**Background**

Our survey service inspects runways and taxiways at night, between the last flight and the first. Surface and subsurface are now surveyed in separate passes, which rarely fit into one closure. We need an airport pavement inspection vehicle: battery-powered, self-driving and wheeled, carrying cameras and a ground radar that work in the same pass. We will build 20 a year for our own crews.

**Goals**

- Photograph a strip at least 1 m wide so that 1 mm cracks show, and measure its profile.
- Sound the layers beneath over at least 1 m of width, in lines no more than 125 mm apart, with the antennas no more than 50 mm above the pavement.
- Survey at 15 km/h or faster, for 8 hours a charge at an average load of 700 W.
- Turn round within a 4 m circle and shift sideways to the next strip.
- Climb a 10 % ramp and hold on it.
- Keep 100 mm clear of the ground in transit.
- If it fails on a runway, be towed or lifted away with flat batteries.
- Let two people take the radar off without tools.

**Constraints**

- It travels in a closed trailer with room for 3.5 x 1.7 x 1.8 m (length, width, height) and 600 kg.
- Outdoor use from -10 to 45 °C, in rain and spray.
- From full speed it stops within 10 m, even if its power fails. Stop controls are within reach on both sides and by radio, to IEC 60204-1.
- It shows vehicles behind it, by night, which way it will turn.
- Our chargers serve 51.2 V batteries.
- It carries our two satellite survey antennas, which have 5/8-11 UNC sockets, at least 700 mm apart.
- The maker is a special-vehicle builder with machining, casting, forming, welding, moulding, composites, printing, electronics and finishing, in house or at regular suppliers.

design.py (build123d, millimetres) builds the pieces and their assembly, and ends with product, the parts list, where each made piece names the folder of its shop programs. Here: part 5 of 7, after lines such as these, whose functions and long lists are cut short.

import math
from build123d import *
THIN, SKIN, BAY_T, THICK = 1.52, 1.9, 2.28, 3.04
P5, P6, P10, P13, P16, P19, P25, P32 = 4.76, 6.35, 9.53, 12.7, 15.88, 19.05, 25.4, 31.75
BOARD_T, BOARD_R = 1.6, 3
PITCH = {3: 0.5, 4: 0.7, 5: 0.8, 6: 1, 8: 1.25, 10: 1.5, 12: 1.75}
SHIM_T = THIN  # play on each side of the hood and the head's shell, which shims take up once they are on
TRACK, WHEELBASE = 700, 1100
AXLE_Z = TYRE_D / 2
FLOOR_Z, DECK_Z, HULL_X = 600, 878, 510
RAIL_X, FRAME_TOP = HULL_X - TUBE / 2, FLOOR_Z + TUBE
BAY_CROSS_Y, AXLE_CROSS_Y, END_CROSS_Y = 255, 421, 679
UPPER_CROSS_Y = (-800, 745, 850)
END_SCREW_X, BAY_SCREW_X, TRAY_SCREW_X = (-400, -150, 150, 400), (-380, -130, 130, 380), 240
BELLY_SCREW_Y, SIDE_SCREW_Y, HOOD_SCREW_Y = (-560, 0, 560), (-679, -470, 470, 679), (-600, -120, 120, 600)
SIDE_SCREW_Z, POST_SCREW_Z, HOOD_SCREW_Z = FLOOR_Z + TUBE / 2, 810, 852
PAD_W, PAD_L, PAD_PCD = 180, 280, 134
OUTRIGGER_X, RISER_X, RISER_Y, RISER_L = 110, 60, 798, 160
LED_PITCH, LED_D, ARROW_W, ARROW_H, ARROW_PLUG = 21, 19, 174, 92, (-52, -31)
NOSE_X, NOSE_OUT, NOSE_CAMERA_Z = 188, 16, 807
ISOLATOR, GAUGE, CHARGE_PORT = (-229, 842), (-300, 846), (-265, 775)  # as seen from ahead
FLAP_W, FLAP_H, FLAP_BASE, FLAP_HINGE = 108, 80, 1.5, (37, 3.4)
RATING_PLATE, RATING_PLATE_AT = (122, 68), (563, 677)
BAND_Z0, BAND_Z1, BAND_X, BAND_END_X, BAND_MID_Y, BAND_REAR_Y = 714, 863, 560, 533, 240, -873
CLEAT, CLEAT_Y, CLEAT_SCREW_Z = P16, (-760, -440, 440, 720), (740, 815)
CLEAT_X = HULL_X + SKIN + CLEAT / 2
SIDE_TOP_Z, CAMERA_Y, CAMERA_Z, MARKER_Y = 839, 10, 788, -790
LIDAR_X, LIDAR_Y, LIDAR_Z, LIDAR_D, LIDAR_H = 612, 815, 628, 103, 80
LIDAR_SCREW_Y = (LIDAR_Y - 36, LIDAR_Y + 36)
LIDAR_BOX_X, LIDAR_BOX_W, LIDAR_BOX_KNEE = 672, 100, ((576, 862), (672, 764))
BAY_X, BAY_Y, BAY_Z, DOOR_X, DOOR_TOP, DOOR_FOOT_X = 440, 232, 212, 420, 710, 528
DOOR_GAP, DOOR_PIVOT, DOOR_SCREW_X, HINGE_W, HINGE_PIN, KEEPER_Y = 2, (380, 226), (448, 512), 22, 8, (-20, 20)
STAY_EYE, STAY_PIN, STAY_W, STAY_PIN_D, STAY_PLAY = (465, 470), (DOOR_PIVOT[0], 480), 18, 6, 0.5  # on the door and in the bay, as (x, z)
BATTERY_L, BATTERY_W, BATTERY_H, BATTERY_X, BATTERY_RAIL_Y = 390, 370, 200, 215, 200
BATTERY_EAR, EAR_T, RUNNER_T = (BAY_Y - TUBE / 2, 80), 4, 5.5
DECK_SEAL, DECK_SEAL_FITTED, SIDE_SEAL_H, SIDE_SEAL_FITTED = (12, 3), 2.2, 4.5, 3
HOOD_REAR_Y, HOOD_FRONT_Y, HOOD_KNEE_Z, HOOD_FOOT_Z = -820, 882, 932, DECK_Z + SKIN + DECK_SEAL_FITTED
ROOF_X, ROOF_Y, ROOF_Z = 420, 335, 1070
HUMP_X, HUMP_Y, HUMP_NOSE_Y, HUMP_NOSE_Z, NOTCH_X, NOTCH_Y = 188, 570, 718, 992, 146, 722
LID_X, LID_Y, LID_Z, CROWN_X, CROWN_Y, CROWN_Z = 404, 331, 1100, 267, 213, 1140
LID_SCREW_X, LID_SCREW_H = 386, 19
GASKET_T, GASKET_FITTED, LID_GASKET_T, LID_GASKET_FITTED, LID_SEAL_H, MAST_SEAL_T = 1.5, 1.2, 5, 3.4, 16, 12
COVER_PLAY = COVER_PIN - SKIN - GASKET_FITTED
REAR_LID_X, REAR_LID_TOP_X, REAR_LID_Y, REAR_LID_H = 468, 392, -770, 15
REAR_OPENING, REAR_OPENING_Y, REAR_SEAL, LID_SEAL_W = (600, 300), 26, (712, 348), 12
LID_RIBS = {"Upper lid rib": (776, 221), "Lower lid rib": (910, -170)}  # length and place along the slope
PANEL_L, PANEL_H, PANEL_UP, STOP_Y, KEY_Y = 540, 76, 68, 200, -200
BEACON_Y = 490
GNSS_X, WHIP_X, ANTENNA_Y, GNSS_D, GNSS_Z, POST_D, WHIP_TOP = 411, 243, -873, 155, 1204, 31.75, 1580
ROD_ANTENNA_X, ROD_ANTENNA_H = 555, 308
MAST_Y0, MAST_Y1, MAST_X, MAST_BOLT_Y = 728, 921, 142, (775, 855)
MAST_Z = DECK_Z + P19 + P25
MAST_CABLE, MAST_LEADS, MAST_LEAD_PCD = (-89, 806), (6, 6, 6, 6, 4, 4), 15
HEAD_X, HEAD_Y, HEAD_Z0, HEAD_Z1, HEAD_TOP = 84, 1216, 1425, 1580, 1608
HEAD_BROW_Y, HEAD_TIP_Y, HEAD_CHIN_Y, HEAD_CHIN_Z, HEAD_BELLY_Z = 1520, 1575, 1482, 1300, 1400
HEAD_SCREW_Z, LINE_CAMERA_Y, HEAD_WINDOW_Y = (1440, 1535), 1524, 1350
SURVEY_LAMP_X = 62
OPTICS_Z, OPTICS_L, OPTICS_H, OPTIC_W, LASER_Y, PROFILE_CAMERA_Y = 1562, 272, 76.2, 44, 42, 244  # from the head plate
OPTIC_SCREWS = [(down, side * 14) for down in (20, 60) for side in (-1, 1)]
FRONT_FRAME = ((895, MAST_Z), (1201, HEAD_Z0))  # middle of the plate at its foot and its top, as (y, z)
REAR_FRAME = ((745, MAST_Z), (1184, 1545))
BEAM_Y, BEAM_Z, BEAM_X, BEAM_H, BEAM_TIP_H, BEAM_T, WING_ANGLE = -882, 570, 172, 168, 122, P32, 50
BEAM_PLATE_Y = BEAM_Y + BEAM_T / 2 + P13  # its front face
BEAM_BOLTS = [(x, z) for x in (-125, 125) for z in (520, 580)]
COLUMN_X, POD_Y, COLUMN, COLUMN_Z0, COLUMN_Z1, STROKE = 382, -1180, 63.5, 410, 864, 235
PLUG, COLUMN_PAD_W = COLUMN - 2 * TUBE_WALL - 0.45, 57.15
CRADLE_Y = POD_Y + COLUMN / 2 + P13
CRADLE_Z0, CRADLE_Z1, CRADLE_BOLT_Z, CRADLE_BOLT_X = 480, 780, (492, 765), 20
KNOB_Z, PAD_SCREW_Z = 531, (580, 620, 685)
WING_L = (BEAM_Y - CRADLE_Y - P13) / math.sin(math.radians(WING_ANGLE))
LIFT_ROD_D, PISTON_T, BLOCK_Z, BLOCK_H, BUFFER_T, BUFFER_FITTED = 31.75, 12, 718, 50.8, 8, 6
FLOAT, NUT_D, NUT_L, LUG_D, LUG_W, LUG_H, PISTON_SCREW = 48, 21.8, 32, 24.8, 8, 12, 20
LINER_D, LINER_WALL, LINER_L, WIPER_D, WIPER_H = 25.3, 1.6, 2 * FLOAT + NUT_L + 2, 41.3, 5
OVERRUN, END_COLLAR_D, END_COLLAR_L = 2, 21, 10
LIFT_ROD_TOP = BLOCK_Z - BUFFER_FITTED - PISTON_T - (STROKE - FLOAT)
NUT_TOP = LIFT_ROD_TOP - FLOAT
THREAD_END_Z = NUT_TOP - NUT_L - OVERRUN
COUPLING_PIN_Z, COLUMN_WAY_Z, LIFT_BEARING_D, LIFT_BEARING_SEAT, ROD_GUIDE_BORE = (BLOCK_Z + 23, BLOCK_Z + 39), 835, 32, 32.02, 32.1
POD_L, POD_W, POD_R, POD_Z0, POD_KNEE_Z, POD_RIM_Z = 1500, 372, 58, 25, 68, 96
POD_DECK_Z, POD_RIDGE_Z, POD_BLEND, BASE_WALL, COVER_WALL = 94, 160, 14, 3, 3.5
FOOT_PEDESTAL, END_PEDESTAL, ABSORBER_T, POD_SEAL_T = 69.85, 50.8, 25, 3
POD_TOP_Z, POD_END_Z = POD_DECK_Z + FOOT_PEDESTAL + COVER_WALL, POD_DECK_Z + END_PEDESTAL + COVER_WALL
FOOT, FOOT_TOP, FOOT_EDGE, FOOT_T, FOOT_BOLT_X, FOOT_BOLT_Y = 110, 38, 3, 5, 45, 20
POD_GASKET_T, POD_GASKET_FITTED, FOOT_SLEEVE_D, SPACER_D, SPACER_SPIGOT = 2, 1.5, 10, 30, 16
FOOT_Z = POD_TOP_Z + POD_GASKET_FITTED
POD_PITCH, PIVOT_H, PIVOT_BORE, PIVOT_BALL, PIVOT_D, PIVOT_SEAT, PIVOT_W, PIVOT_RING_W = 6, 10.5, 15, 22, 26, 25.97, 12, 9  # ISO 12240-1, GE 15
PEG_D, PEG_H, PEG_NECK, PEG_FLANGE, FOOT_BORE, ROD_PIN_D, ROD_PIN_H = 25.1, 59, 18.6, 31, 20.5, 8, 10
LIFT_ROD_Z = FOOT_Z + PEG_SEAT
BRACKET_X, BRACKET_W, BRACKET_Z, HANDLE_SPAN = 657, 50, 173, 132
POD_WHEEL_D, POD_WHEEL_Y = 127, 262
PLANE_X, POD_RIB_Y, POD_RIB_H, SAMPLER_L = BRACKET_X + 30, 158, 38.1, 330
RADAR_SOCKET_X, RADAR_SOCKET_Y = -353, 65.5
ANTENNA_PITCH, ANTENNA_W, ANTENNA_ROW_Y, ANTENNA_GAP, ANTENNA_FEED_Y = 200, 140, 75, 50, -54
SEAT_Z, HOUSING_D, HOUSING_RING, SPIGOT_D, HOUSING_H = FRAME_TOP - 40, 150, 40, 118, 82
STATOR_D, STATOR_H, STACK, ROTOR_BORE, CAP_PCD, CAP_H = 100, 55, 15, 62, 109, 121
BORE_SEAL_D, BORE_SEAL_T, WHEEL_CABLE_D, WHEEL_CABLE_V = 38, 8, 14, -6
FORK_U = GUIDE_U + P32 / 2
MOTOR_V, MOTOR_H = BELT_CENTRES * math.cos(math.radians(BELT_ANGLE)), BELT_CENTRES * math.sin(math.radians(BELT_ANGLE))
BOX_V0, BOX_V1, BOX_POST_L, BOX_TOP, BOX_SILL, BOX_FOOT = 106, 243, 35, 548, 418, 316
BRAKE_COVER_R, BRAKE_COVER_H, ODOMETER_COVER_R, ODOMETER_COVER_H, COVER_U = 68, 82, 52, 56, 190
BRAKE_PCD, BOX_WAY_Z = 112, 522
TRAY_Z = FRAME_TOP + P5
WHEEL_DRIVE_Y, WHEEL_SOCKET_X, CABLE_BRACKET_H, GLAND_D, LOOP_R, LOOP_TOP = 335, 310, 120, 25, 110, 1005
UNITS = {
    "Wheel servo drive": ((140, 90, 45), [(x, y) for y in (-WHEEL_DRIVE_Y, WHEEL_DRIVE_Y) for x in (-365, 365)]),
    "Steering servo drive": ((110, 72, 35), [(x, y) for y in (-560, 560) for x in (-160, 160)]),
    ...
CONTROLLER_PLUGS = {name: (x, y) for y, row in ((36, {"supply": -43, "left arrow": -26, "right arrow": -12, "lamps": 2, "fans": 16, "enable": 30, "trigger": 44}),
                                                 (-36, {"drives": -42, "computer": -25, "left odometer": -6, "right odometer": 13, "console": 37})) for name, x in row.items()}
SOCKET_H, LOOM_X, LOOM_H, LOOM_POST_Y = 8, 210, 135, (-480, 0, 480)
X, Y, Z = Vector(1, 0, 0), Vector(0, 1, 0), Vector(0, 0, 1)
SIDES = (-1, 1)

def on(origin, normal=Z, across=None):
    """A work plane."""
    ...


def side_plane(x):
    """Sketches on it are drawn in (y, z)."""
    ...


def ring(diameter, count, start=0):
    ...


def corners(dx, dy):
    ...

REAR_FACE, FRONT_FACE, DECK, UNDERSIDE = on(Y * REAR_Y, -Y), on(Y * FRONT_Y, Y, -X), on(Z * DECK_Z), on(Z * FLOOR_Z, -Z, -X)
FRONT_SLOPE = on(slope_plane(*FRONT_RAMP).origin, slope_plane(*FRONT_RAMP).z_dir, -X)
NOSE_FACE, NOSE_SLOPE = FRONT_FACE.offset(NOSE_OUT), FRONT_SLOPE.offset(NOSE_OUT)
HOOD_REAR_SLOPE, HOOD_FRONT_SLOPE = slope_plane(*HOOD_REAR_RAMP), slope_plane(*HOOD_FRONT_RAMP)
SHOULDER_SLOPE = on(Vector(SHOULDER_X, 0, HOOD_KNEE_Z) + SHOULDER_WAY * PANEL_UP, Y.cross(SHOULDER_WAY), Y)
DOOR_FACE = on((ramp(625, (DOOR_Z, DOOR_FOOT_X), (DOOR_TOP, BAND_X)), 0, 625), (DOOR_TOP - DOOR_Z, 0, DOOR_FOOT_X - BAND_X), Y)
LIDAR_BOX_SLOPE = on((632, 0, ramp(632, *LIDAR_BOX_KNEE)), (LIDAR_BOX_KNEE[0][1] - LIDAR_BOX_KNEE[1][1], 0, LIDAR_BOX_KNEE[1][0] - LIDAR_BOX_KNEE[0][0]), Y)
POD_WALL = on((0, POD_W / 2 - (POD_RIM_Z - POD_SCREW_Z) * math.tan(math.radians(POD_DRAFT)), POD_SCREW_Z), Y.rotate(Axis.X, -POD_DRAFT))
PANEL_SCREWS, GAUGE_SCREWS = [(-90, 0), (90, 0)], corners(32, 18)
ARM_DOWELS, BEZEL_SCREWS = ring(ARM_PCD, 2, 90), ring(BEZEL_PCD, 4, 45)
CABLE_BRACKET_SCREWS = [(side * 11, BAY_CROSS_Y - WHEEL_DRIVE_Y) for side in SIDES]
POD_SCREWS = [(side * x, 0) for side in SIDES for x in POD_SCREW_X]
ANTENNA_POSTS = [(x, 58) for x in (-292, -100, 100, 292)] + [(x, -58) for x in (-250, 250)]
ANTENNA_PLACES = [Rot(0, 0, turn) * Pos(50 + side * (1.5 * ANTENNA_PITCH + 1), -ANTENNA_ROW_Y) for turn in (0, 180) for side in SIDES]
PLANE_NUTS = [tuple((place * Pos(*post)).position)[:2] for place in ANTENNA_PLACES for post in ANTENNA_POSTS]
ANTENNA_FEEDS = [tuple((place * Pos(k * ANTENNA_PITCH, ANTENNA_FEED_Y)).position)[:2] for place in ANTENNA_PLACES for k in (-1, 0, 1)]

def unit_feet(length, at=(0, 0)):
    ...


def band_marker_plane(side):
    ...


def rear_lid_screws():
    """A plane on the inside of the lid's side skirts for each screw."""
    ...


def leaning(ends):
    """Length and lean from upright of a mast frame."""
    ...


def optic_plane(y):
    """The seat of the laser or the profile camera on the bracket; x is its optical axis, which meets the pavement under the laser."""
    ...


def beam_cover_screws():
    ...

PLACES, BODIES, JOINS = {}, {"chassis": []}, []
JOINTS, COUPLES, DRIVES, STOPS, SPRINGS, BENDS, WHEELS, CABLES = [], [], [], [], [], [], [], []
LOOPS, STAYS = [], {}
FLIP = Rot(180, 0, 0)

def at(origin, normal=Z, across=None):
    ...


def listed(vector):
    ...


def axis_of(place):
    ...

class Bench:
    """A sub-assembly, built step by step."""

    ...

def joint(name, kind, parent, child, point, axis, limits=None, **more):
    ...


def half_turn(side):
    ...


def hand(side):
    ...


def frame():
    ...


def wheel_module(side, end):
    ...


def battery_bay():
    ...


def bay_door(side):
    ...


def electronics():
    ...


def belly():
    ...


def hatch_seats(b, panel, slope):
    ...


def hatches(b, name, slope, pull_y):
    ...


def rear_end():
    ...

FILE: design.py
def front_end():
    b, face = Bench("front end"), FRONT_FACE.location
    panel = b.put("Front panel")
    cheeks = [b.put("Nose cheek", side_plane(x).location, Y, 200, weld=panel) for x in (-NOSE_X - SKIN, NOSE_X)]
    nose = b.put("Nose", way=Y, travel=200, weld=cheeks)
    b.put("Door pull", NOSE_SLOPE.location * Pos(0, 55, SKIN), snap=nose)
    b.panel_unit("Surround camera", NOSE_FACE.location * Pos(0, NOSE_CAMERA_Z), 12)
    b.panel_unit("Battery isolator", face * Pos(*ISOLATOR), 22)
    b.put("Battery gauge", face * Pos(*GAUGE), -Y, 10)
    b.screws("Button screw M3x6", face * Pos(*GAUGE), GAUGE_SCREWS, SKIN, lock="nylon patch")
    inlet, port = Bench("charge inlet"), face * Pos(*CHARGE_PORT, SKIN)
    _, base, flap = inlet.unit([("Charge socket", port * Pos(0, 0, FLAP_BASE)), ("Charge flap base", port), ("Charge flap", port, "charge flap")], None, 0)
    b.mount(inlet, Y, 40)
    b.put("Panel nut M22", port * Pos(0, 0, -SKIN) * FLIP, travel=42)
    joint("charge flap", "hinge", "chassis", "charge flap", (port * Pos(0, *FLAP_HINGE)).position, X, [0, 120], holds_by=[flap, base])
    hatch_seats(b, panel, FRONT_SLOPE)
    return b


def hood():
    b = Bench("hood")
    roof = b.put("Hood roof", Pos(0, 0, ROOF_Z))
    rear, front = b.put("Hood rear", way=-Y, weld=roof), b.put("Hood front", way=Y, weld=roof)
    for side in SIDES:
        flank = b.put(f"Hood side {hand(side)}", way=X * side, travel=110, weld=[roof, rear, front])
        b.put("Shoulder", half_turn(side), X * side, 120, weld=flank)
    well = b.put("Mast well", way=-Z, weld=front)
    cheeks = [b.put("Hump cheek", side_plane(x).location, Z, 120, weld=front) for x in (-HUMP_X - SKIN, HUMP_X)]
    b.put("Hump", travel=120, weld=[front, *cheeks])
    for x, y in corners(LID_SCREW_X, LID_Y - COVER_PLAY - P13 / 2):
        b.put("Lid cleat", Pos(x, y, ROOF_Z + SKIN) * half_turn(y / abs(y)), weld=roof)
    slope = HOOD_REAR_SLOPE.location
    for plane in rear_lid_screws():
        b.put("Lid boss", slope * plane.offset(-COVER_PLAY).location, axis_of(slope), weld=rear)
    for name, turn, span in (("Long upstand", 0, REAR_OPENING[1]), ("Short upstand", 90, REAR_OPENING[0])):
        for side in SIDES:
            b.put(name, slope * Pos(0, REAR_OPENING_Y, SKIN) * Rot(0, 0, turn) * Pos(0, side * (span + P6) / 2), weld=rear)
    b.put("Lid gasket", Pos(0, 0, ROOF_Z + SKIN), glue=roof)
    b.put("Mast seal", Pos(0, 0, MAST_Z - MAST_SEAL_T - 4), travel=90, glue=well)
    beacon = Pos(0, BEACON_Y, ROOF_Z + SKIN)
    b.unit([("Beacon base", beacon), ("Beacon lens", beacon)], Z, 30)
    b.put("Panel nut M12", Pos(0, BEACON_Y, ROOF_Z) * FLIP, travel=22)
    for side in SIDES:
        face = half_turn(side) * SHOULDER_SLOPE.location * half_turn(side)
        b.put("Switch plate", face * Pos(0, 0, SKIN + P6 / 2))
        b.screws("Cap screw M4x8", face * FLIP, PANEL_SCREWS)
        b.panel_unit("Emergency stop button", face * Pos(STOP_Y, 0), 22)
        b.panel_unit("Key switch", face * Pos(KEY_Y, 0), 22)
        b.put("Switch bezel", face * Pos(KEY_Y, 0, SKIN + P6))
        b.screws("Button screw M3x6", face * Pos(KEY_Y, 0), BEZEL_SCREWS, SKIN + P6 + THIN, lock="nylon patch")
    b.put("Rear lid seal", slope * Pos(0, 0, (SKIN + REAR_LID_H - LID_SEAL_H) / 2), glue=rear)
    return b


def side_wall(side):
    b, inside = Bench(f"side wall {hand(side)}"), at(X * side * HULL_X, X * -side)
    panel = b.put("Side panel", side_plane(side * (HULL_X + SKIN / 2) - SKIN / 2).location)
    for y in (MARKER_Y, CAMERA_Y, LIDAR_Y):
        b.put("Hull grommet", at((side * (HULL_X + SKIN), y, CAMERA_Z), X * side), snap=panel)
    for y in CLEAT_Y:
        b.put("Band cleat", Pos(side * CLEAT_X, y, BAND_Z0) * half_turn(side), X * side)
        b.screws("Cap screw M5x12", inside, [(-side * y, z) for z in CLEAT_SCREW_Z])
    b.put("Side seal", at((side * (HULL_X + SKIN / 2), (HOOD_REAR_Y + HOOD_FRONT_Y) / 2, SIDE_TOP_Z - (SIDE_SEAL_H - SIDE_SEAL_FITTED) / 2), Z, Y), glue=panel)
    return b


def band(side):
    b = Bench(f"band {hand(side)}")
    edge = lambda z: Pos(0, 0, z) * Rot(0, 90 - 90 * side, 0)
    lower = b.put("Band edge", edge(BAND_Z0 - SKIN / 2))
    skin = b.put(f"Side band {hand(side)}", way=Z, weld=lower)
    b.put("Band edge", edge(BAND_Z1 + SKIN / 2), Z, weld=skin)
    b.panel_unit("Surround camera", at((side * BAND_X, CAMERA_Y, CAMERA_Z), X * side), 12)
    b.panel_unit("Marker lamp", band_marker_plane(side).location, 12)
    return b


def lidar_corner(side):
    b, place = Bench(f"lidar {hand(side)}"), Pos(0, LIDAR_Y) * half_turn(side)
    bracket = b.put("Lidar bracket", place)
    cheeks = [b.put("Lidar bracket cheek", place * at(Y * y, -Y), Y * side * y / abs(y), weld=bracket) for y in (-LIDAR_BOX_W / 2, LIDAR_BOX_W / 2 + THICK)]
    for z in CLEAT_SCREW_Z:
        b.put("Lidar cleat", place * Pos(HULL_X + SKIN + CLEAT / 2, 0, z), X * -side, weld=cheeks)
    b.put("Band tip", Pos(side * (HULL_X + SKIN + P25 / 2), LIDAR_Y + LIDAR_BOX_W / 2 + THICK + P10 / 2), Y, weld=cheeks[side > 0])
    seat = place * Pos(LIDAR_X, 0, LIDAR_Z)
    b.unit([("Lidar", seat), ("Lidar window", seat)], -Z, 30)
    b.screws("Cap screw M5x12", seat, [(0, -36), (0, 36)], THICK)
    b.panel_unit("Marker lamp", place * LIDAR_BOX_SLOPE.location, 12, THICK)
    b.panel_unit("Rod antenna", place * Pos(ROD_ANTENNA_X, 0, LIDAR_BOX_KNEE[0][1]), 12, THICK)
    return b


def mast():
    b = Bench("mast")
    base = b.put("Mast base", Pos(0, (MAST_Y0 + MAST_Y1) / 2, MAST_Z - P25))
    lean = lambda ends: at((0, *ends[0]), (-Y).rotate(Axis.X, -leaning(ends)[1]), Z.rotate(Axis.X, -leaning(ends)[1]))
    front = b.put("Mast front frame", lean(FRONT_FRAME), Z, weld=base)
    plate = b.put("Head plate", at((0, HEAD_Y, HEAD_Z0), -Y), Z, weld=front)
    b.put("Optics bracket", Pos(0, HEAD_Y), Y, weld=plate)
    rear = b.put("Mast rear frame", lean(REAR_FRAME), -Y, weld=base)
    bar = Vector(0, HEAD_Y - P19 - P25 / 2, REAR_FRAME[1][1] + P25 / 2)
    b.put("Mast top bar", Pos(bar), -Y, weld=rear)
    b.screws("Cap screw M8x35", at(bar, -Y), [(-74, 0), (74, 0)], P25 / 2 - 9)
    b.put("Mast grommet", Pos(*MAST_CABLE, MAST_Z), travel=30, snap=base)
    b.put("Head seal", at(Y * HEAD_Y, Y, -X), glue=plate)
    for name, y in (("Laser line projector", LASER_Y), ("Profile camera", PROFILE_CAMERA_Y)):
        seat = Pos(0, HEAD_Y) * optic_plane(y).location
        b.put(name, seat, -X)
        b.screws("Cap screw M4x25", seat, OPTIC_SCREWS, P16)
    shell = Bench("head shell")
    roof = shell.put("Head roof")
    sides = [shell.put("Head side", side_plane(x).location, X * x / abs(x), weld=roof) for x in (-HEAD_X - THICK, HEAD_X)]
    pan = Bench("head floor")
    floor = pan.put("Head floor", weld=[roof, *sides])
    pan.nuts("Clinch nut M3", on((0, LINE_CAMERA_Y, HEAD_CHIN_Z)), ring(72, 4, 45), floor)
    shell.mount(pan, -Z, 120)
    for side, x in zip(sides, (-HEAD_X - THICK - THIN, HEAD_X + THICK)):
        shell.put("Head grille", side_plane(x).location, X * x / abs(x), glue=side)
    for side, x in zip(sides, (-HEAD_X, HEAD_X - 3)):
        shell.put("Head filter", side_plane(x).location, glue=side)
        shell.reroute(X * math.copysign(10, -x), Y * -300)
    seal = shell.put("Head window seal", Pos(0, HEAD_WINDOW_Y, HEAD_BELLY_Z), glue=floor)
    shell.reroute(Z * 10, Y * -300)
    shell.put("Head window", Pos(0, HEAD_WINDOW_Y, HEAD_BELLY_Z + GASKET_T), glue=seal)
    shell.reroute(Z * 10, Y * -300)
    for side in SIDES:
        shell.panel_unit("Survey lamp", at((side * SURVEY_LAMP_X, LINE_CAMERA_Y, HEAD_CHIN_Z), -Z), 22)
        shell.reroute(Z * 160, Y * -360)
    shell.put("Head cap", Pos(0, HEAD_Y, HEAD_Z1 + SKIN))
    shell.screws("Cap screw M5x8", Pos(0, HEAD_Y, HEAD_Z1) * FLIP, [(0, -40), (0, -190)])
    b.mount(shell, Y, 300)
    for side in SIDES:
        b.put("Head shim", side_plane(side * (HEAD_X - SHIM_T / 2) - SHIM_T / 2).location, Z, 190)
        b.screws("Button screw M4x12", at(X * side * (HEAD_X + THICK), X * side, Z), [(z, -side * (HEAD_Y - P19 / 2)) for z in HEAD_SCREW_Z])
    camera, chin = Bench("line camera"), Pos(0, LINE_CAMERA_Y, HEAD_CHIN_Z - SKIN)
    camera.put("Line scan camera", chin * Pos(0, 0, 16.5))
    camera.put("Camera lock ring", chin * Pos(0, 0, 12), -Z)  # jammed on the mount once the scan line lies square
    camera.put("Camera mount", chin, -Z)
    b.mount(camera, -Z, 130)
    b.screws("Button screw M3x8", chin * FLIP, ring(72, 4, 45), 5)
    return b


def wing_place(side):
    along = Vector(side * math.cos(math.radians(WING_ANGLE)), -math.sin(math.radians(WING_ANGLE)))
    return at((side * BEAM_X, BEAM_Y, BEAM_Z), along.cross(Z) * side, along)


def lift_beam():
    b, face = Bench("lift beam"), at((0, BEAM_Y - BEAM_T / 2, BEAM_Z), -Y)
    centre, wings = b.put("Beam centre", at((-BEAM_X, BEAM_Y, BEAM_Z), -Y)), {}
    for side in SIDES:
        wings[side] = b.put("Beam wing", wing_place(side), X * side, weld=centre)
        b.put("Column cradle", at((side * COLUMN_X, CRADLE_Y, CRADLE_Z0), Y, -X), -Y, weld=wings[side])
    for side in SIDES:
        for place in (wing_place(side), wing_place(side) * FLIP):
            b.put("Window liner", place, glue=wings[side])
            b.reroute(axis_of(place) * (BEAM_T / 2 + 0.5), Z * -170)
    b.put("Beam cover", face)
    b.screws("Button screw M3x8", face, beam_cover_screws(), THIN)
    return b


def lift_column(side):
    tag, spot = f"{hand(side)} lift", Pos(side * COLUMN_X, POD_Y)
    up, spin = lambda z: spot * Pos(0, 0, z), f"{tag} screw"
    d = Bench(f"{tag} drive")
    block = d.put("Lift drive block", up(BLOCK_Z))
    d.unit([("Lift bearing outer", up(BLOCK_Z + 4)), ("Lift bearing inner", up(BLOCK_Z + 4), spin)], Z, 50)
    spindle = Bench(f"{tag} spindle")
    screw, nut = spindle.unit([("Lead screw", spot, spin), ("Lead screw nut", up(NUT_TOP), "lift nuts")], None, 0)
    collar = spindle.put("End collar", up(THREAD_END_Z - END_COLLAR_L), -Z, body=spin)
    spindle.put("Coupling pin", up(THREAD_END_Z - END_COLLAR_L / 2) * at(Y * -10, Y), body=spin, press=collar)
    piston = spindle.put("Lift piston", up(LIFT_ROD_TOP), travel=250, body="lift rods")
    BENDS.append([d.put("Lift buffer", up(BLOCK_Z - BUFFER_T), -Z, glue=block), piston])
    tube = Bench(f"{tag} rod", "lift rods")
    rod = tube.put("Lift rod", up(LIFT_ROD_Z))
    tube.put("Rod flange", up(LIFT_ROD_TOP), weld=rod)
    liner = tube.put("Rod liner", up(LIFT_ROD_TOP - LINER_L), travel=LINER_L + 10, glue=rod)  # retaining compound
    spindle.mount(tube, -Z, 110)
    spindle.screws("Button screw M5x20", up(LIFT_ROD_TOP), corners(PISTON_SCREW, PISTON_SCREW), PISTON_T, "lift rods")
    d.mount(spindle, -Z, 40)
    coupling = d.put("Lift coupling", up(BLOCK_Z + 14), body=spin)
    d.put("Lift bearing sleeve", up(BLOCK_Z + 14))
    motor = d.unit([("Lift motor", up(BLOCK_Z + BLOCK_H)), ("Lift motor shaft", up(BLOCK_Z + BLOCK_H), spin)], Z, 30)
    for z, seat in zip(COUPLING_PIN_Z, (coupling, motor[1])):
        d.put("Coupling pin", up(z) * at(Y * -10, Y), body=spin, press=seat)
    d.screws("Cap screw M4x60", up(BLOCK_Z) * FLIP, ring(42, 2))
    b, face = Bench(f"{tag} column"), at((side * COLUMN_X, CRADLE_Y - P13, CRADLE_Z0), Y, -X)
    column = b.put("Lift column", up(COLUMN_Z0))
    b.put("Column pad", face, weld=column)
    b.mount(d, -Z, 470)
    b.screws("Cap screw M5x20", face, [(x, BLOCK_Z + 25 - CRADLE_Z0) for x in (-16, 16)], P13 - 6)
    b.put("Small grommet", up(COLUMN_WAY_Z) * at(Y * (COLUMN / 2), Y), snap=column)
    guide = Bench(f"{tag} guide")
    guide.put("Rod wiper", up(COLUMN_Z0 - 10), -Z, press=guide.put("Rod guide", up(COLUMN_Z0)))
    b.mount(guide, -Z, 280)
    b.put("Column cap", up(COLUMN_Z1))
    for way in (X, -X, -Y):
        b.screws("Button screw M4x12", up(COLUMN_Z0 + 18) * at(way * (COLUMN / 2), way))
    for way in (X, -X):
        b.screws("Tapping screw 3.9x13", up(COLUMN_Z1 - 9) * at(way * (COLUMN / 2), way))
    b.put("Column knob", at((side * (COLUMN_X + COLUMN_PAD_W / 2), CRADLE_Y - P13 / 2, KNOB_Z), X * side))
    for way in SIDES:
        b.screws("Button screw M4x8", at((side * COLUMN_X + way * COLUMN_PAD_W / 2, CRADLE_Y - P13 / 2, 0), X * way), [(0, z) for z in PAD_SCREW_Z])
    joint(spin, "hinge", "chassis", spin, up(BLOCK_Z).position, Z)
    COUPLES.append({"follows": spin, "drive": "radar lift", "ratio": -360 / 4, "between": [screw, nut], "unit": True})
    STOPS.extend({"joint": "pod float", "at": limit, "between": [stop, nut]} for limit, stop in ((-FLOAT, piston), (FLOAT, liner)))
    STOPS.append({"joint": "radar lift", "at": -OVERRUN, "between": [nut, collar]})
    return b, rod, motor


def lift_foot(side):
    b, place = Bench(f"lift foot {hand(side)}", "pod"), Pos(side * COLUMN_X, POD_Y, FOOT_Z)
    foot, centre = b.put("Lift foot", place), place * Pos(0, 0, PIVOT_H)
    JOINS.append([b.unit([("Foot bearing outer", centre), ("Foot bearing inner", centre, "lift rods")], -Z, 25)[0], foot, "press"])
    cushion = b.put("Foot cushion", place * Pos(0, 0, P19), glue=foot)
    peg = b.put("Foot peg", place, body="lift rods")
    b.put("Peg circlip", centre * Pos(0, 0, -PIVOT_W / 2), -Z, 10, "lift rods", snap=peg)
    BENDS.append([cushion, peg])
    STOPS.extend({"joint": "pod pitch", "at": limit, "between": [foot, peg]} for limit in (-POD_PITCH, POD_PITCH))
    return b


def radar_pod():
    b, pod = Bench("radar pod", "pod"), Pos(0, POD_Y)
    tray, under = b.put("Ground plane", pod), pod * Pos(0, 0, POD_DECK_Z - THICK)
    b.nuts("Clinch nut M4", pod * Pos(0, 0, POD_DECK_Z), PLANE_NUTS, tray)
    b.nuts("Clinch nut M4", under * FLIP, unit_feet(SAMPLER_L), tray)
    for side in SIDES:
        b.nuts("Clinch nut M4", pod * half_turn(side) * POD_WALL.offset(-BASE_WALL - THICK).location * FLIP, POD_SCREWS, tray)
        b.put("Pod rib", under * Pos(0, side * POD_RIB_Y), -Z, weld=tray)
        b.put("Foot pedestal", pod * half_turn(side) * Pos(COLUMN_X, 0, POD_DECK_Z + FOOT_PEDESTAL / 2), weld=tray)
        pedestal = b.put("End pedestal", pod * half_turn(side) * Pos(BRACKET_X, 0, POD_DECK_Z + END_PEDESTAL / 2), weld=tray)
        b.nuts("Rivet nut M8", pod * Pos(side * BRACKET_X, 0, POD_DECK_Z + END_PEDESTAL), ring(HANDLE_SPAN, 2, 90), pedestal)
    for place in ANTENNA_PLACES:
        face, posts = under * place * FLIP, [(x, -y) for x, y in ANTENNA_POSTS]
        b.put("Radar absorber", face, glue=tray)
        b.screws("Hexagon spacer", face, posts)
        b.put("Antenna board", under * place * Pos(0, 0, -ANTENNA_GAP - BOARD_T), -Z)
        b.screws("Button screw M4x8", face, posts, ANTENNA_GAP + BOARD_T)
    for feed in ANTENNA_FEEDS:
        b.put("Small grommet", pod * Pos(*feed, POD_DECK_Z), snap=tray)
    b.put("Radar sampler", pod * Pos(0, 0, POD_DECK_Z), travel=80)
    b.screws("Cap screw M4x16", pod, unit_feet(SAMPLER_L), POD_DECK_Z + 7)
    lid, entry = Bench("pod cover", "pod"), pod * Pos(RADAR_SOCKET_X, RADAR_SOCKET_Y, POD_TOP_Z)
    lid.put("Pod seal", pod * Pos(0, 0, POD_RIM_Z - 0.6), travel=90, glue=lid.put("Pod cover", pod))
    lid.put("Radar socket", entry)
    lid.put("Socket nut", entry * Pos(0, 0, -COVER_WALL) * FLIP)
    b.mount(lid, Z, 90)
    b.put("Pod base", pod, -Z, 80)
    for side in SIDES:
        b.screws("Pod screw", pod * half_turn(side) * POD_WALL.location, POD_SCREWS)
    for side in SIDES:
        foot, spot = pod * Pos(side * COLUMN_X, 0, POD_TOP_Z), pod * Pos(side * BRACKET_X, 0)
        b.step([b.copy("Foot sleeve", foot * Pos(x, y)) for x, y in corners(FOOT_BOLT_X, FOOT_BOLT_Y)], Z, 20)  # they carry the screws' load past the cover
        b.put("Foot gasket", foot)
        b.mount(lift_foot(side), Z, 30)
        b.screws("Button screw M6x20", foot, corners(FOOT_BOLT_X, FOOT_BOLT_Y), POD_GASKET_FITTED + FOOT_T, lock="nylon patch")
        b.step([b.copy("Spacer gasket", spot * Pos(0, end * HANDLE_SPAN / 2, POD_END_Z)) for end in SIDES], Z, 20)
        bracket = Bench(f"pod bracket {hand(side)}", "pod")
        top = bracket.put("Pod bracket top", spot)
        for end in SIDES:
            bracket.put("Pod bracket spacer", spot * Pos(0, end * HANDLE_SPAN / 2, POD_END_Z), -Z, weld=top)
        for x in (-BRACKET_W / 2 - P6, BRACKET_W / 2):
            bracket.put("Pod bracket side", spot * side_plane(x).location, X * x / abs(x), weld=top)
        for end in SIDES:
            name, axle = f"pod wheel {'front' if end > 0 else 'rear'} {hand(side)}", spot * at((0, end * POD_WHEEL_Y, POD_WHEEL_D / 2), X * side, Z)
            WHEELS.append([name, bracket.unit([("Omni wheel", axle, name), ("Omni wheel sleeve", axle)], -Z, 100)[0]])
            bracket.screws("Button screw M8x75", axle, height=BRACKET_W / 2 + P6, nut=True)
            bracket.put("Lock nut", axle * FLIP * Pos(0, 0, BRACKET_W / 2 + P6))
            joint(name, "hinge", "pod", name, axle.position, -X)
        b.mount(bracket, Z, 180)
        b.put("Pod handle", spot * Pos(0, 0, BRACKET_Z))
        b.screws("Cap screw M8x55", spot, ring(HANDLE_SPAN, 2, 90), BRACKET_Z + 8, lock="nylon patch")
    return b

def robot():
    b = Bench("robot")
    b.mount(frame(), None, 0)
    b.mount(belly(), -Z, 160)
    b.screws("Button screw M5x16", UNDERSIDE, [(side * RAIL_X, y) for side in SIDES for y in BELLY_SCREW_Y] + [(x, -END_CROSS_Y) for x in END_SCREW_X[1:3]], SKIN)
    b.mount(battery_bay(), -Z, 100)
    b.screws("Cap screw M6x20", UNDERSIDE, [(x, end * BAY_CROSS_Y) for end in SIDES for x in BAY_SCREW_X], SKIN + BAY_T)
    for end in SIDES:
        for side in SIDES:
            b.mount(wheel_module(side, end), -Z, 530)
            b.screws("Cap screw M8x25", Pos(side * TRACK / 2, end * WHEELBASE / 2, FRAME_TOP + P13), ring(PAD_PCD, 6, 30))
    for side in SIDES:
        rails = half_turn(side) * Pos(BATTERY_X, 0, BAY_Z + P10)
        b.put("Battery", rails, X * side, 520)
        b.screws("Cap screw M8x20", rails * at(X * (BATTERY_L / 2), X), [(end * BATTERY_EAR[0], BATTERY_EAR[1]) for end in SIDES], lock="nylon patch")
    b.mount(electronics(), Z, 280)
    b.screws("Button screw M5x16", Pos(0, 0, TRAY_Z), corners(TRAY_SCREW_X, BAY_CROSS_Y))
    for side, end in corners(1, 1):
        bracket, foot = Bench(f"{'front' if end > 0 else 'rear'} {hand(side)} cable bracket"), Pos(side * WHEEL_SOCKET_X, end * WHEEL_DRIVE_Y, TRAY_Z) * half_turn(end)
        bracket.put("Cable bracket", foot)
        bracket.put("Cable gland", foot * Pos(0, 0, CABLE_BRACKET_H + THICK))
        bracket.put("Gland nut", foot * Pos(0, 0, CABLE_BRACKET_H) * FLIP)
        b.mount(bracket, Z, 280)
        b.screws("Button screw M5x20", foot, CABLE_BRACKET_SCREWS, THICK)
    b.mount(rear_end(), -Y, 260)
    b.screws("Button screw M5x16", DECK, [(x, UPPER_CROSS_Y[0]) for x in END_SCREW_X], SKIN)
    b.screws("Button screw M5x16", UNDERSIDE, [(x, -END_CROSS_Y) for x in END_SCREW_X[::3]], SKIN)
    b.mount(front_end(), Y, 260)
    b.screws("Button screw M5x16", DECK, [(x, UPPER_CROSS_Y[2]) for x in END_SCREW_X[::3]], SKIN)
    b.screws("Button screw M5x16", UNDERSIDE, [(x, END_CROSS_Y) for x in END_SCREW_X], SKIN)
    outside = lambda side: at(X * side * (HULL_X + SKIN), X * side)
    inside = lambda side: at(X * side * HULL_X, X * -side)
    for side in SIDES:
        wall = side_wall(side)
        if side < 0:
            wall.put("Rating plate", at((-HULL_X - SKIN, *RATING_PLATE_AT), -X), glue="Side panel-1")
        b.mount(wall, X * side, 60)
        b.screws("Button screw M5x16", outside(side), [(y, SIDE_SCREW_Z) for y in SIDE_SCREW_Y] + [(end * END_CROSS_Y, POST_SCREW_Z) for end in SIDES])
        b.put("Door keeper", half_turn(side), X * side)
        b.screws("Button screw M5x20", outside(side), [(y, SIDE_SCREW_Z) for y in KEEPER_Y], 5)
        b.put("Front deck seal", Pos(side * (HULL_X + RISER_X + 20) / 2, HOOD_FRONT_Y - 3, DECK_Z + SKIN), glue="Front panel-1")
    b.put("Rear deck seal", Pos(0, HOOD_REAR_Y + 3.3, DECK_Z + SKIN), glue="Rear panel-1")
    b.mount(hood(), Z, 760)
    for side in SIDES:
        for y in HOOD_SCREW_Y:
            b.put("Hood shim", at((side * (HULL_X - SHIM_T), y, HOOD_SCREW_Z), X * side))
            b.reroute(Z * 40, Vector(-side * 250, -y), Z * 260)
        b.screws("Button screw M5x16", outside(side), [(y, HOOD_SCREW_Z) for y in HOOD_SCREW_Y])
        b.mount(lidar_corner(side), X * side, 60)
        b.screws("Cap screw M5x20", inside(side), [(-side * y, z) for y in LIDAR_SCREW_Y for z in CLEAT_SCREW_Z], P6)  # through the vent hatch's opening
        b.reroute(X * -side * 80, Z * -260)
    hatches(b, "Vent hatch", FRONT_SLOPE, 55)
    for side in SIDES:
        b.mount(band(side), X * side, 60)
        b.screws("Band screw", Pos(side * CLEAT_X, 0, BAND_Z1 + SKIN), [(0, y) for y in CLEAT_Y])
        for y in CLEAT_Y:
            b.cover_screw(at((side * CLEAT_X, y, BAND_Z0), -Z))
        b.put("GNSS antenna", Pos(side * GNSS_X, ANTENNA_Y, GNSS_Z) * half_turn(-side))
        b.mount(bay_door(side), X * side, 200)
        b.reroute((half_turn(side) * DOOR_FACE.location).y_axis.direction * -10, X * side * 200)
        for end in SIDES:
            b.screws("Hinge screw", at((side * DOOR_PIVOT[0], end * BAY_Y, DOOR_PIVOT[1]), Y * end))
            b.reroute(Y * end * 26, X * side * 220)
        for end, (stay, _) in zip(SIDES, STAYS[f"bay door {hand(side)}"]):
            b.screws("Stay screw", at((side * STAY_EYE[0], end * (BAY_Y - STAY_PLAY), STAY_EYE[1]), Y * end), body=stay)
    b.mount(lift_beam(), -Y, 100)
    b.screws("Cap screw M8x22", at(Y * BEAM_PLATE_Y, Y, -X), BEAM_BOLTS)
    joint("radar lift", "slide", "chassis", "lift nuts", (0, POD_Y, COLUMN_Z0), Z, [-OVERRUN, STROKE], after={"pod float": -FLOAT})
    joint("pod float", "slide", "lift nuts", "lift rods", (0, POD_Y, NUT_TOP), Z, [-FLOAT, FLOAT], after={"radar lift": 2 * FLOAT}, holds_by="load")
    joint("pod pitch", "hinge", "lift rods", "pod", (0, POD_Y, FOOT_Z + PIVOT_H), X, [-POD_PITCH, POD_PITCH], after={"radar lift": 2 * FLOAT}, holds_by="load")
    rods = []
    for side in SIDES:
        column, rod, motor = lift_column(side)
        b.mount(column, -Y, 60)
        b.screws("Cap screw M6x22", at((side * COLUMN_X, CRADLE_Y + P13, 0), Y, -X), [(way * CRADLE_BOLT_X, z) for way in SIDES for z in CRADLE_BOLT_Z])
        rods.append(rod)
    DRIVES.append({"joint": "radar lift", "by": motor, "rated": 1000, "peak": 2000, "speed": 15})
    b.mount(radar_pod(), -Z, 80)
    b.put("Radar plug", Pos(RADAR_SOCKET_X, POD_Y + RADAR_SOCKET_Y, POD_TOP_Z), body="pod")
    for side, rod in zip(SIDES, rods):
        b.put("Foot pin", at((side * (COLUMN_X - LIFT_ROD_D / 2), POD_Y, LIFT_ROD_Z + ROD_PIN_H), X * side), X * -side, body="lift rods", snap=rod)
    b.mount(mast(), Z, 200)
    b.screws("Cap screw M8x40", Pos(0, 0, MAST_Z), [(side * RISER_X, y) for side in SIDES for y in MAST_BOLT_Y])
    lid = Bench("rear lid")
    skin = lid.put("Rear lid", HOOD_REAR_SLOPE.location)
    for name, (_, y) in LID_RIBS.items():
        lid.put(name, HOOD_REAR_SLOPE.location * Pos(0, y, REAR_LID_H), -HOOD_REAR_SLOPE.z_dir, glue=skin)
    b.mount(lid, HOOD_REAR_SLOPE.z_dir, 30)
    for plane in rear_lid_screws():
        b.cover_screw(HOOD_REAR_SLOPE.location * plane.location)
    lid = Bench("top lid")
    crown = lid.put("Top lid", Pos(0, 0, CROWN_Z))
    ends = [lid.put("Top lid end", half_turn(end), Y * end, weld=crown) for end in SIDES]
    for side in SIDES:
        lid.put("Top lid side", half_turn(side), X * side, weld=[crown, *ends])
    b.mount(lid, Z, 60)
    for x, y in corners(LID_SCREW_X, LID_Y):
        b.cover_screw(at((x, y, ROOF_Z + SKIN + LID_SCREW_H), Y * y))
    return b.steps


# ---------------------------------------------------------------- wiring

RED, BLACK, PALE, BLUE, AMBER = "#c02020 rubber", "black rubber", "#d0d2dc rubber", "#2858b0 rubber", "#f0600f rubber"
BEND = 3.4  # bend radius, in cable diameters
PLUGS_TAKEN, LANES_TAKEN = {}, {-1: 0, 1: 0}


def cable(diameter, finish, *way, loop=0):
    """A cable with rounded corners along points; a body's name among them holds for the points after it. loop is the radius of its bends on the chassis."""
    body, points = "chassis", []
    for item in way:
        if isinstance(item, str):
            body = item
        else:
            points.append((body, Vector(item)))
    heading = [(b - a).normalized() for (_, a), (_, b) in zip(points, points[1:])]
    through = [(*points[0], heading[0])]
    for (body, corner), before, after in zip(points[1:], heading, heading[1:]):
        back = (loop if loop and body == "chassis" else BEND * diameter) * max(0.15, math.tan(math.radians(before.get_angle(after)) / 2))
        through += [(body, corner - before * back, before), (body, corner + after * back, after)]
    CABLES.append({"d": diameter, "finish": finish, "through": [[body, listed(p), listed(way)] for body, p, way in [*through, (*points[-1], heading[-1])]]})


def lead(name, index, *points):
    """Points in the coordinates of a copy, from its terminal outward."""
    return [(PLACES[name][index] * Pos(*point)).position for point in points]


def plug(name, index=0):
    """The next free socket on top of a unit on the tray."""
    count = PLUGS_TAKEN[name, index] = PLUGS_TAKEN.get((name, index), -1) + 1
    length, width, height = UNITS[name][0]
    spot = (15 * ((count // 2 + 1) // 2) * SIDES[count // 2 % 2], 6.5 * SIDES[count % 2])
    return lead(name, index, (*(spot if length >= width else spot[::-1]), height + SOCKET_H))


def board_plug(name):
    return lead("Controller board", 0, (*CONTROLLER_PLUGS[name], BOARD_T))


def loom(diameter, finish, start, end):
    """A cable between two leads, tied to the nearer loom rail where it is long enough; a lead of one point rises straight from its socket."""
    side = 1 if start[-1].X + end[-1].X > 0 else -1
    lane = LANES_TAKEN[side] = LANES_TAKEN[side] + 1
    x, z, room = side * LOOM_X + 9 * (lane % 5 - 2), TRAY_Z + LOOM_H + 14 + 8 * (lane // 5 % 6), 2.6 * BEND * diameter
    start, end = ([*way, Vector(way[-1].X, way[-1].Y, z)] if way[-1].Z < TRAY_Z + 120 else way for way in (start, end))
    a, b = start[-1], end[-1]
    ends = [max(LOOM_POST_Y[0], min(LOOM_POST_Y[-1], p.Y + math.copysign(room, q.Y - p.Y))) for p, q in ((a, b), (b, a))]
    tied = (ends[1] - ends[0]) * math.copysign(1, b.Y - a.Y) > room
    cable(diameter, finish, *start, *[(x, y, z) for y in ends if tied], *end[::-1])


def power_wiring():
    for k, side in enumerate(SIDES):
        pack = lambda y, x: lead("Battery", k, (-100, y, BATTERY_H + 30), (-100, y, 285), (x - BATTERY_X, y, 335), (x - BATTERY_X, y, 450))
        loom(11, RED, pack(-14, 12), plug("Main fuse"))
        loom(11, BLACK, pack(14, 12), plug("Bus block"))
        loom(5, PALE, pack(0, 21), lead("Battery isolator", 0, (4 * side, -10, -20), (4 * side, -45, -20), (4 * side, -45, -90)))
        loom(5, BLUE, pack(0, 6), plug("Wheel servo drive", k))
    loom(13, RED, plug("Contactor", 0), plug("Contactor", 1))
    loom(13, RED, plug("Main fuse"), plug("Contactor", 0))
    loom(13, RED, plug("Contactor", 1), plug("Bus block"))
    loom(7, RED, plug("Main fuse"), plug("Bus block"))
    loom(6, RED, plug("Contactor", 0), plug("Precharge and brake chopper"))
    loom(11, BLACK, plug("Bus block"), plug("Precharge and brake chopper"))
    for name in ("Converter 24 V", "Converter 12 V"):
        loom(8, BLACK, plug("Bus block"), plug(name))
    loom(11, BLACK, plug("Bus block"), lead("Charge socket", 0, (0, -3, -26), (0, -3, -90)))
    loom(4, BLACK, plug("Bus block"), lead("Battery gauge", 0, (0, -8, -11), (0, -45, -11), (0, -45, -90)))
    for name in ("Navigation computer", "Recording computer", "Safety relay", "Stop relay", "Brake release relay"):
        loom(7, BLACK, plug("Converter 24 V"), plug(name))
    loom(7, BLACK, plug("Stop relay", 0), plug("Lift driver"))
    loom(4, BLACK, plug("Converter 24 V"), plug("Lift driver"))
    loom(6, BLACK, plug("Brake release relay"), lead("Charge socket", 0, (0, 8, -26), (0, 8, -70)))
    loom(6, BLACK, plug("Converter 12 V"), plug("Stop relay", 1))
    loom(6, BLACK, plug("Stop relay", 1), plug("Trigger and light driver"))
    loom(11, BLACK, plug("Precharge and brake chopper"), plug("Braking resistor"))
    loom(6, BLACK, plug("Converter 24 V"), board_plug("supply"))
    for name in ("Network switch", "Radio router", "GNSS receiver", "Inertial unit", "Trigger and light driver"):
        loom(6, BLACK, plug("Converter 12 V"), plug(name))


def drive_wiring():
    for k, (end, side) in enumerate(corners(1, 1)):
        tag = f"{'front' if end > 0 else 'rear'} {hand(side)}"
        point = lambda u, v, z: Vector(side * (TRACK / 2 + u), end * (WHEELBASE / 2 - v), z)
        loom(13, BLACK, plug("Bus block"), plug("Wheel servo drive", k))
        loom(9, BLACK, plug("Bus block"), plug("Steering servo drive", k))
        socket = Vector(side * WHEEL_SOCKET_X, end * WHEEL_DRIVE_Y, TRAY_Z + UNITS["Wheel servo drive"][0][2] + SOCKET_H)
        # From the gland to the neck's seal the cable is tied nowhere: 775 mm in a loop of 8 diameters' radius take the steering's twist, 123 degrees a metre
        # At ride height it lies level and runs free from the neck through the motor box's grommet: bump and rebound bend it to 9 diameters
        cable(WHEEL_CABLE_D, BLACK, socket, (socket.X, socket.Y, LOOP_TOP), point(0, WHEEL_CABLE_V, LOOP_TOP), f"{tag} fork crown", point(0, WHEEL_CABLE_V, BOX_WAY_Z + 1),
              f"{tag} carrier", point(3, MOTOR_V, 521), point(218 - FORK_U, MOTOR_V, 521), loop=LOOP_R)
        for drive in ("Wheel servo drive", "Steering servo drive"):
            loom(4, AMBER, plug("Brake release relay"), plug(drive, k))
        hub_v, hub_u = (ODOMETER_COVER_R if end > 0 else BRAKE_COVER_R) - 14, FORK_U + P10 + 5
        hub = [point(hub_u, hub_v, AXLE_Z + 42), point(hub_u, 16, AXLE_Z + 42)] if end > 0 else [point(hub_u, hub_v, AXLE_Z + 30)]
        cable(5, PALE, f"{tag} carrier", point(248 - FORK_U, MOTOR_V, 513), point(hub_u + 15, MOTOR_V, 513), point(hub_u, BOX_V0 + 30, 305), point(hub_u, hub_v, 305), *hub)
        for d, way in ((6.5, [(47, 0, HOUSING_H - 7), (105, 0, HOUSING_H - 7)]), (4, [(45.5, 0, CAP_H - 3), (72, 0, CAP_H - 3)]),
                       (4, [(47, 0, HOUSING_H + 17), (85, 0, HOUSING_H + 17)])):
            loom(d, BLACK, plug("Steering servo drive", k), lead("Steering housing", k, *way))
        if end > 0:
            loom(5, PALE, plug("Wheel servo drive", k), board_plug(f"{hand(side)} odometer"))
    wheel, steering = "Wheel servo drive", "Steering servo drive"
    chain = [("Safety relay", 0), (wheel, 0), (steering, 0), ("Lift driver", 0), (steering, 1), (wheel, 1), (wheel, 3), (steering, 3), (steering, 2), (wheel, 2)]
    loom(5, BLUE, board_plug("drives"), plug(wheel, 0))
    for a, b in zip(chain, chain[1:]):
        loom(5, BLUE, plug(*a), plug(*b))


def radar_wiring():
    outlet = lambda x, y: lead("Hull grommet", 0, (x, y, -140), (x, y, 55))
    wing = lambda k, *points: lead("Beam wing", k, *[(s, SIDES[k] * h, -ahead) for s, h, ahead in points])
    for k, side in enumerate(SIDES):
        socket, x = plug("Lift driver")[0], side * COLUMN_X
        cable(6, PALE, socket, socket + Z * 100, *outlet(5 * side, -3), (side * 170, -846, 588), *wing(k, (25, 72, 24), (WING_L - 45, 57, 24)),
              (x, CRADLE_Y + 18, 665), (x, CRADLE_Y + 18, COLUMN_WAY_Z), (x, POD_Y + 24, COLUMN_WAY_Z))
    socket, x, y = plug("Recording computer")[0], RADAR_SOCKET_X, POD_Y + RADAR_SOCKET_Y
    cable(8, PALE, socket, (socket.X, socket.Y, 822), (-LOOM_X, -250, 822), (-LOOM_X, LOOM_POST_Y[0], 822), *outlet(0, 4), (-40, -839, 545), (-165, -839, 505),
          *wing(0, (30, -74, 25), (150, -70, 25), (200, -92, 25)), (x, y, 470), "pod", (x, y, POD_TOP_Z + 42))
    cable(8, PALE, "pod", (x, y, POD_TOP_Z - 8), (x, y, POD_DECK_Z + 22), (-SAMPLER_L / 2, POD_Y + 45, POD_DECK_Z + 22))
    for k in range(len(ANTENNA_PLACES)):
        for n in (-1, 0, 1):
            feed, above = lead("Antenna board", k, (n * ANTENNA_PITCH, ANTENNA_FEED_Y, BOARD_T), (n * ANTENNA_PITCH, ANTENNA_FEED_Y, 70))
            across = lambda y: POD_Y + math.copysign(y, feed.Y - POD_Y)
            lane = across(106 - abs(feed.X) / 28)
            cable(3, BLACK, "pod", feed, above, (feed.X, lane, above.Z), (feed.X / 4, lane, above.Z), (feed.X / 4, across(73), above.Z))


def signal_wiring():
    behind = lambda name, index, depth, more=60: lead(name, index, (0, 0, -depth), (0, 0, -depth - more))
    for name in ("Navigation computer", "Recording computer", "Radio router", "GNSS receiver"):
        loom(6, BLUE, plug("Network switch"), plug(name))
    loom(5, BLUE, plug("Navigation computer"), plug("Inertial unit"))
    loom(5, BLUE, plug("Navigation computer"), board_plug("computer"))
    loom(4, PALE, plug("Trigger and light driver"), board_plug("trigger"))
    loom(4, PALE, plug("Trigger and light driver"), plug("Recording computer"))
    for name in ("Converter 24 V", "Converter 12 V"):
        loom(4, PALE, plug(name), behind("Power button", 0, 26))
    loom(4, PALE, plug("Safety relay"), board_plug("enable"))
    loom(4, PALE, plug("Safety relay"), plug("Precharge and brake chopper"))
    loom(5, PALE, plug("Safety relay"), plug("Precharge timer"))
    loom(5, PALE, plug("Precharge timer"), plug("Contactor", 1))
    for k in range(4):
        loom(4, BLUE, plug("Network switch"), behind("Surround camera", k, 22, 90))
    for name, k, depth in (("Power button", 0, 26), ("Push button", 0, 26), ("Push button", 1, 26), ("Status display", 0, 16)):
        loom(4, PALE, board_plug("console"), behind(name, k, depth))
    loom(4, PALE, board_plug("lamps"), behind("Beacon base", 0, 14, 220))
    for k, side in enumerate(SIDES):
        loom(5, PALE, plug("Safety relay"), plug("Contactor", k))  # mirror contact; for the first also its coil
        loom(5, PALE, plug("Safety relay"), plug("Stop relay", k))  # both 24 V coils and the feedback contact
        loom(6, AMBER, plug("Safety relay"), behind("Emergency stop button", k, 34))
        for name, x in (("Safety relay", -4), ("Brake release relay", 4)):
            loom(4, PALE, plug(name), lead("Key switch", k, (x, 0, -28), (x, 0, -88)))
        loom(4, PALE, board_plug(f"{hand(side)} arrow"), lead("Arrow board", k, (*ARROW_PLUG, 0), (*ARROW_PLUG, -60)))
        loom(4, PALE, board_plug("fans"), lead("Fan", k, (39, 0, 25), (39, 0, 130)))
        loom(4, PALE, board_plug("lamps"), behind("Marker lamp", k + 2, 12, 80))
        wall = lambda y, z: Vector(side * (HULL_X - 70), LIDAR_Y + y, CAMERA_Z + z)
        loom(4, PALE, board_plug("lamps"), [*behind("Marker lamp", k, 12, 30), Vector(side * 550, LIDAR_Y + 6, CAMERA_Z - 3), wall(6, -3)])
        loom(7, BLUE, plug("Network switch"), [*[Vector(side * (LIDAR_X - 30), LIDAR_Y - 4, z) for z in (LIDAR_Z, CAMERA_Z - 3)], wall(-4, -3)])
        loom(5, BLACK, plug("Radio router"), [*behind("Rod antenna", k, 14, 57), wall(0, 6)])
        loom(5, BLACK, plug("Radio router" if side > 0 else "Radio stop receiver"), behind("Whip antenna", k, 14))
        loom(5, PALE, plug("GNSS receiver"), lead("GNSS antenna", k, (42, 0, 0), (42, 0, -30), (0, 0, -78), (0, 0, 810 - GNSS_Z)))
    switch, trigger = "Network switch", "Trigger and light driver"
    head = ((trigger, "Laser line projector", [(60, 0, -OPTIC_W), (60, 0, -72), (104, 0, -72)]), (switch, "Profile camera", [(60, 0, -OPTIC_W), (60, 0, -80), (80, -170, -80)]),
            (switch, "Line scan camera", [(0, 0, 112), (0, 0, 146), (-68, -40, 146), (-68, -250, 146)]), (trigger, "Survey lamp", [(-4, 0, -30), (-4, 0, -172), (-4, 250, -172)]),
            (trigger, "Profile camera", [(40, 0, -OPTIC_W), (40, 0, -88), (70, -175, -88)]), (trigger, "Line scan camera", [(0, 10, 112), (0, 10, 138), (-74, -30, 138), (-74, -250, 138)]))
    for k, ((source, name, way), diameter, hole) in enumerate(zip(head, MAST_LEADS, ring(MAST_LEAD_PCD, len(MAST_LEADS)))):
        lane, layer = k % 4, 5.5 * (k // 4)
        leg = lead("Mast front frame", 0, (600, 22 + 8 * k, -18), (545, 20 + 7 * lane, -20 - layer), (505, 28 + 4 * lane - layer, -20 - layer),
                   (460, 48 - layer, 9.6 - 6.4 * lane), (40, 83 - layer, 9.6 - 6.4 * lane))
        loom(diameter, AMBER, plug(source), [*lead(name, 0, *way), *leg, *[Vector(*MAST_CABLE, z) + Vector(hole) for z in (MAST_Z + 24 - 2 * k, 815)]])
    link = lambda k: lead("Survey lamp", k, (0, 4, -30), (0, 4, -50), (0, 32, -70))
    cable(4, AMBER, *link(0), *link(1)[::-1])
    loom(4, BLACK, plug("Converter 24 V"), plug("Radio stop receiver"))
    loom(6, AMBER, plug("Safety relay"), plug("Radio stop receiver"))  # both channels


def wiring():
    for part in (power_wiring, drive_wiring, radar_wiring, signal_wiring):
        part()
    return CABLES


# ---------------------------------------------------------------- parts list

ORANGE, WHITE, GREY, FRAME_GREY, BRIGHT = "#f0600f paint", "#e2e3f0 paint", "#8a8ea0 plastic", "#3c3e42 paint", "anodised aluminium"
SHEET, ALLOY, STEEL = "aluminium 5052-H32", "aluminium 6061-T6", "mild steel S235"


def made(material, finish, *names, **more):
    return {name: {"folder": name.lower().replace(" ", "_"), "material": material, "finish": finish, **more} for name in names}


def bought(title, material, finish, grams, *threads, **more):
    return {"bought": title, "material": material, "finish": finish, "grams": grams, **({"threads": [t for group in threads for t in group]} if threads else {}), **more}


def thread(size, start, end, places=((0, 0),), pitch=None, male=False):
    return [{"male": male, "d": size, "pitch": pitch or PITCH[size], "from": listed((x, y, start)), "to": listed((x, y, end))} for x, y in places]


def neck(size, depth):
    return thread(size, 0, -depth, pitch=1, male=True)
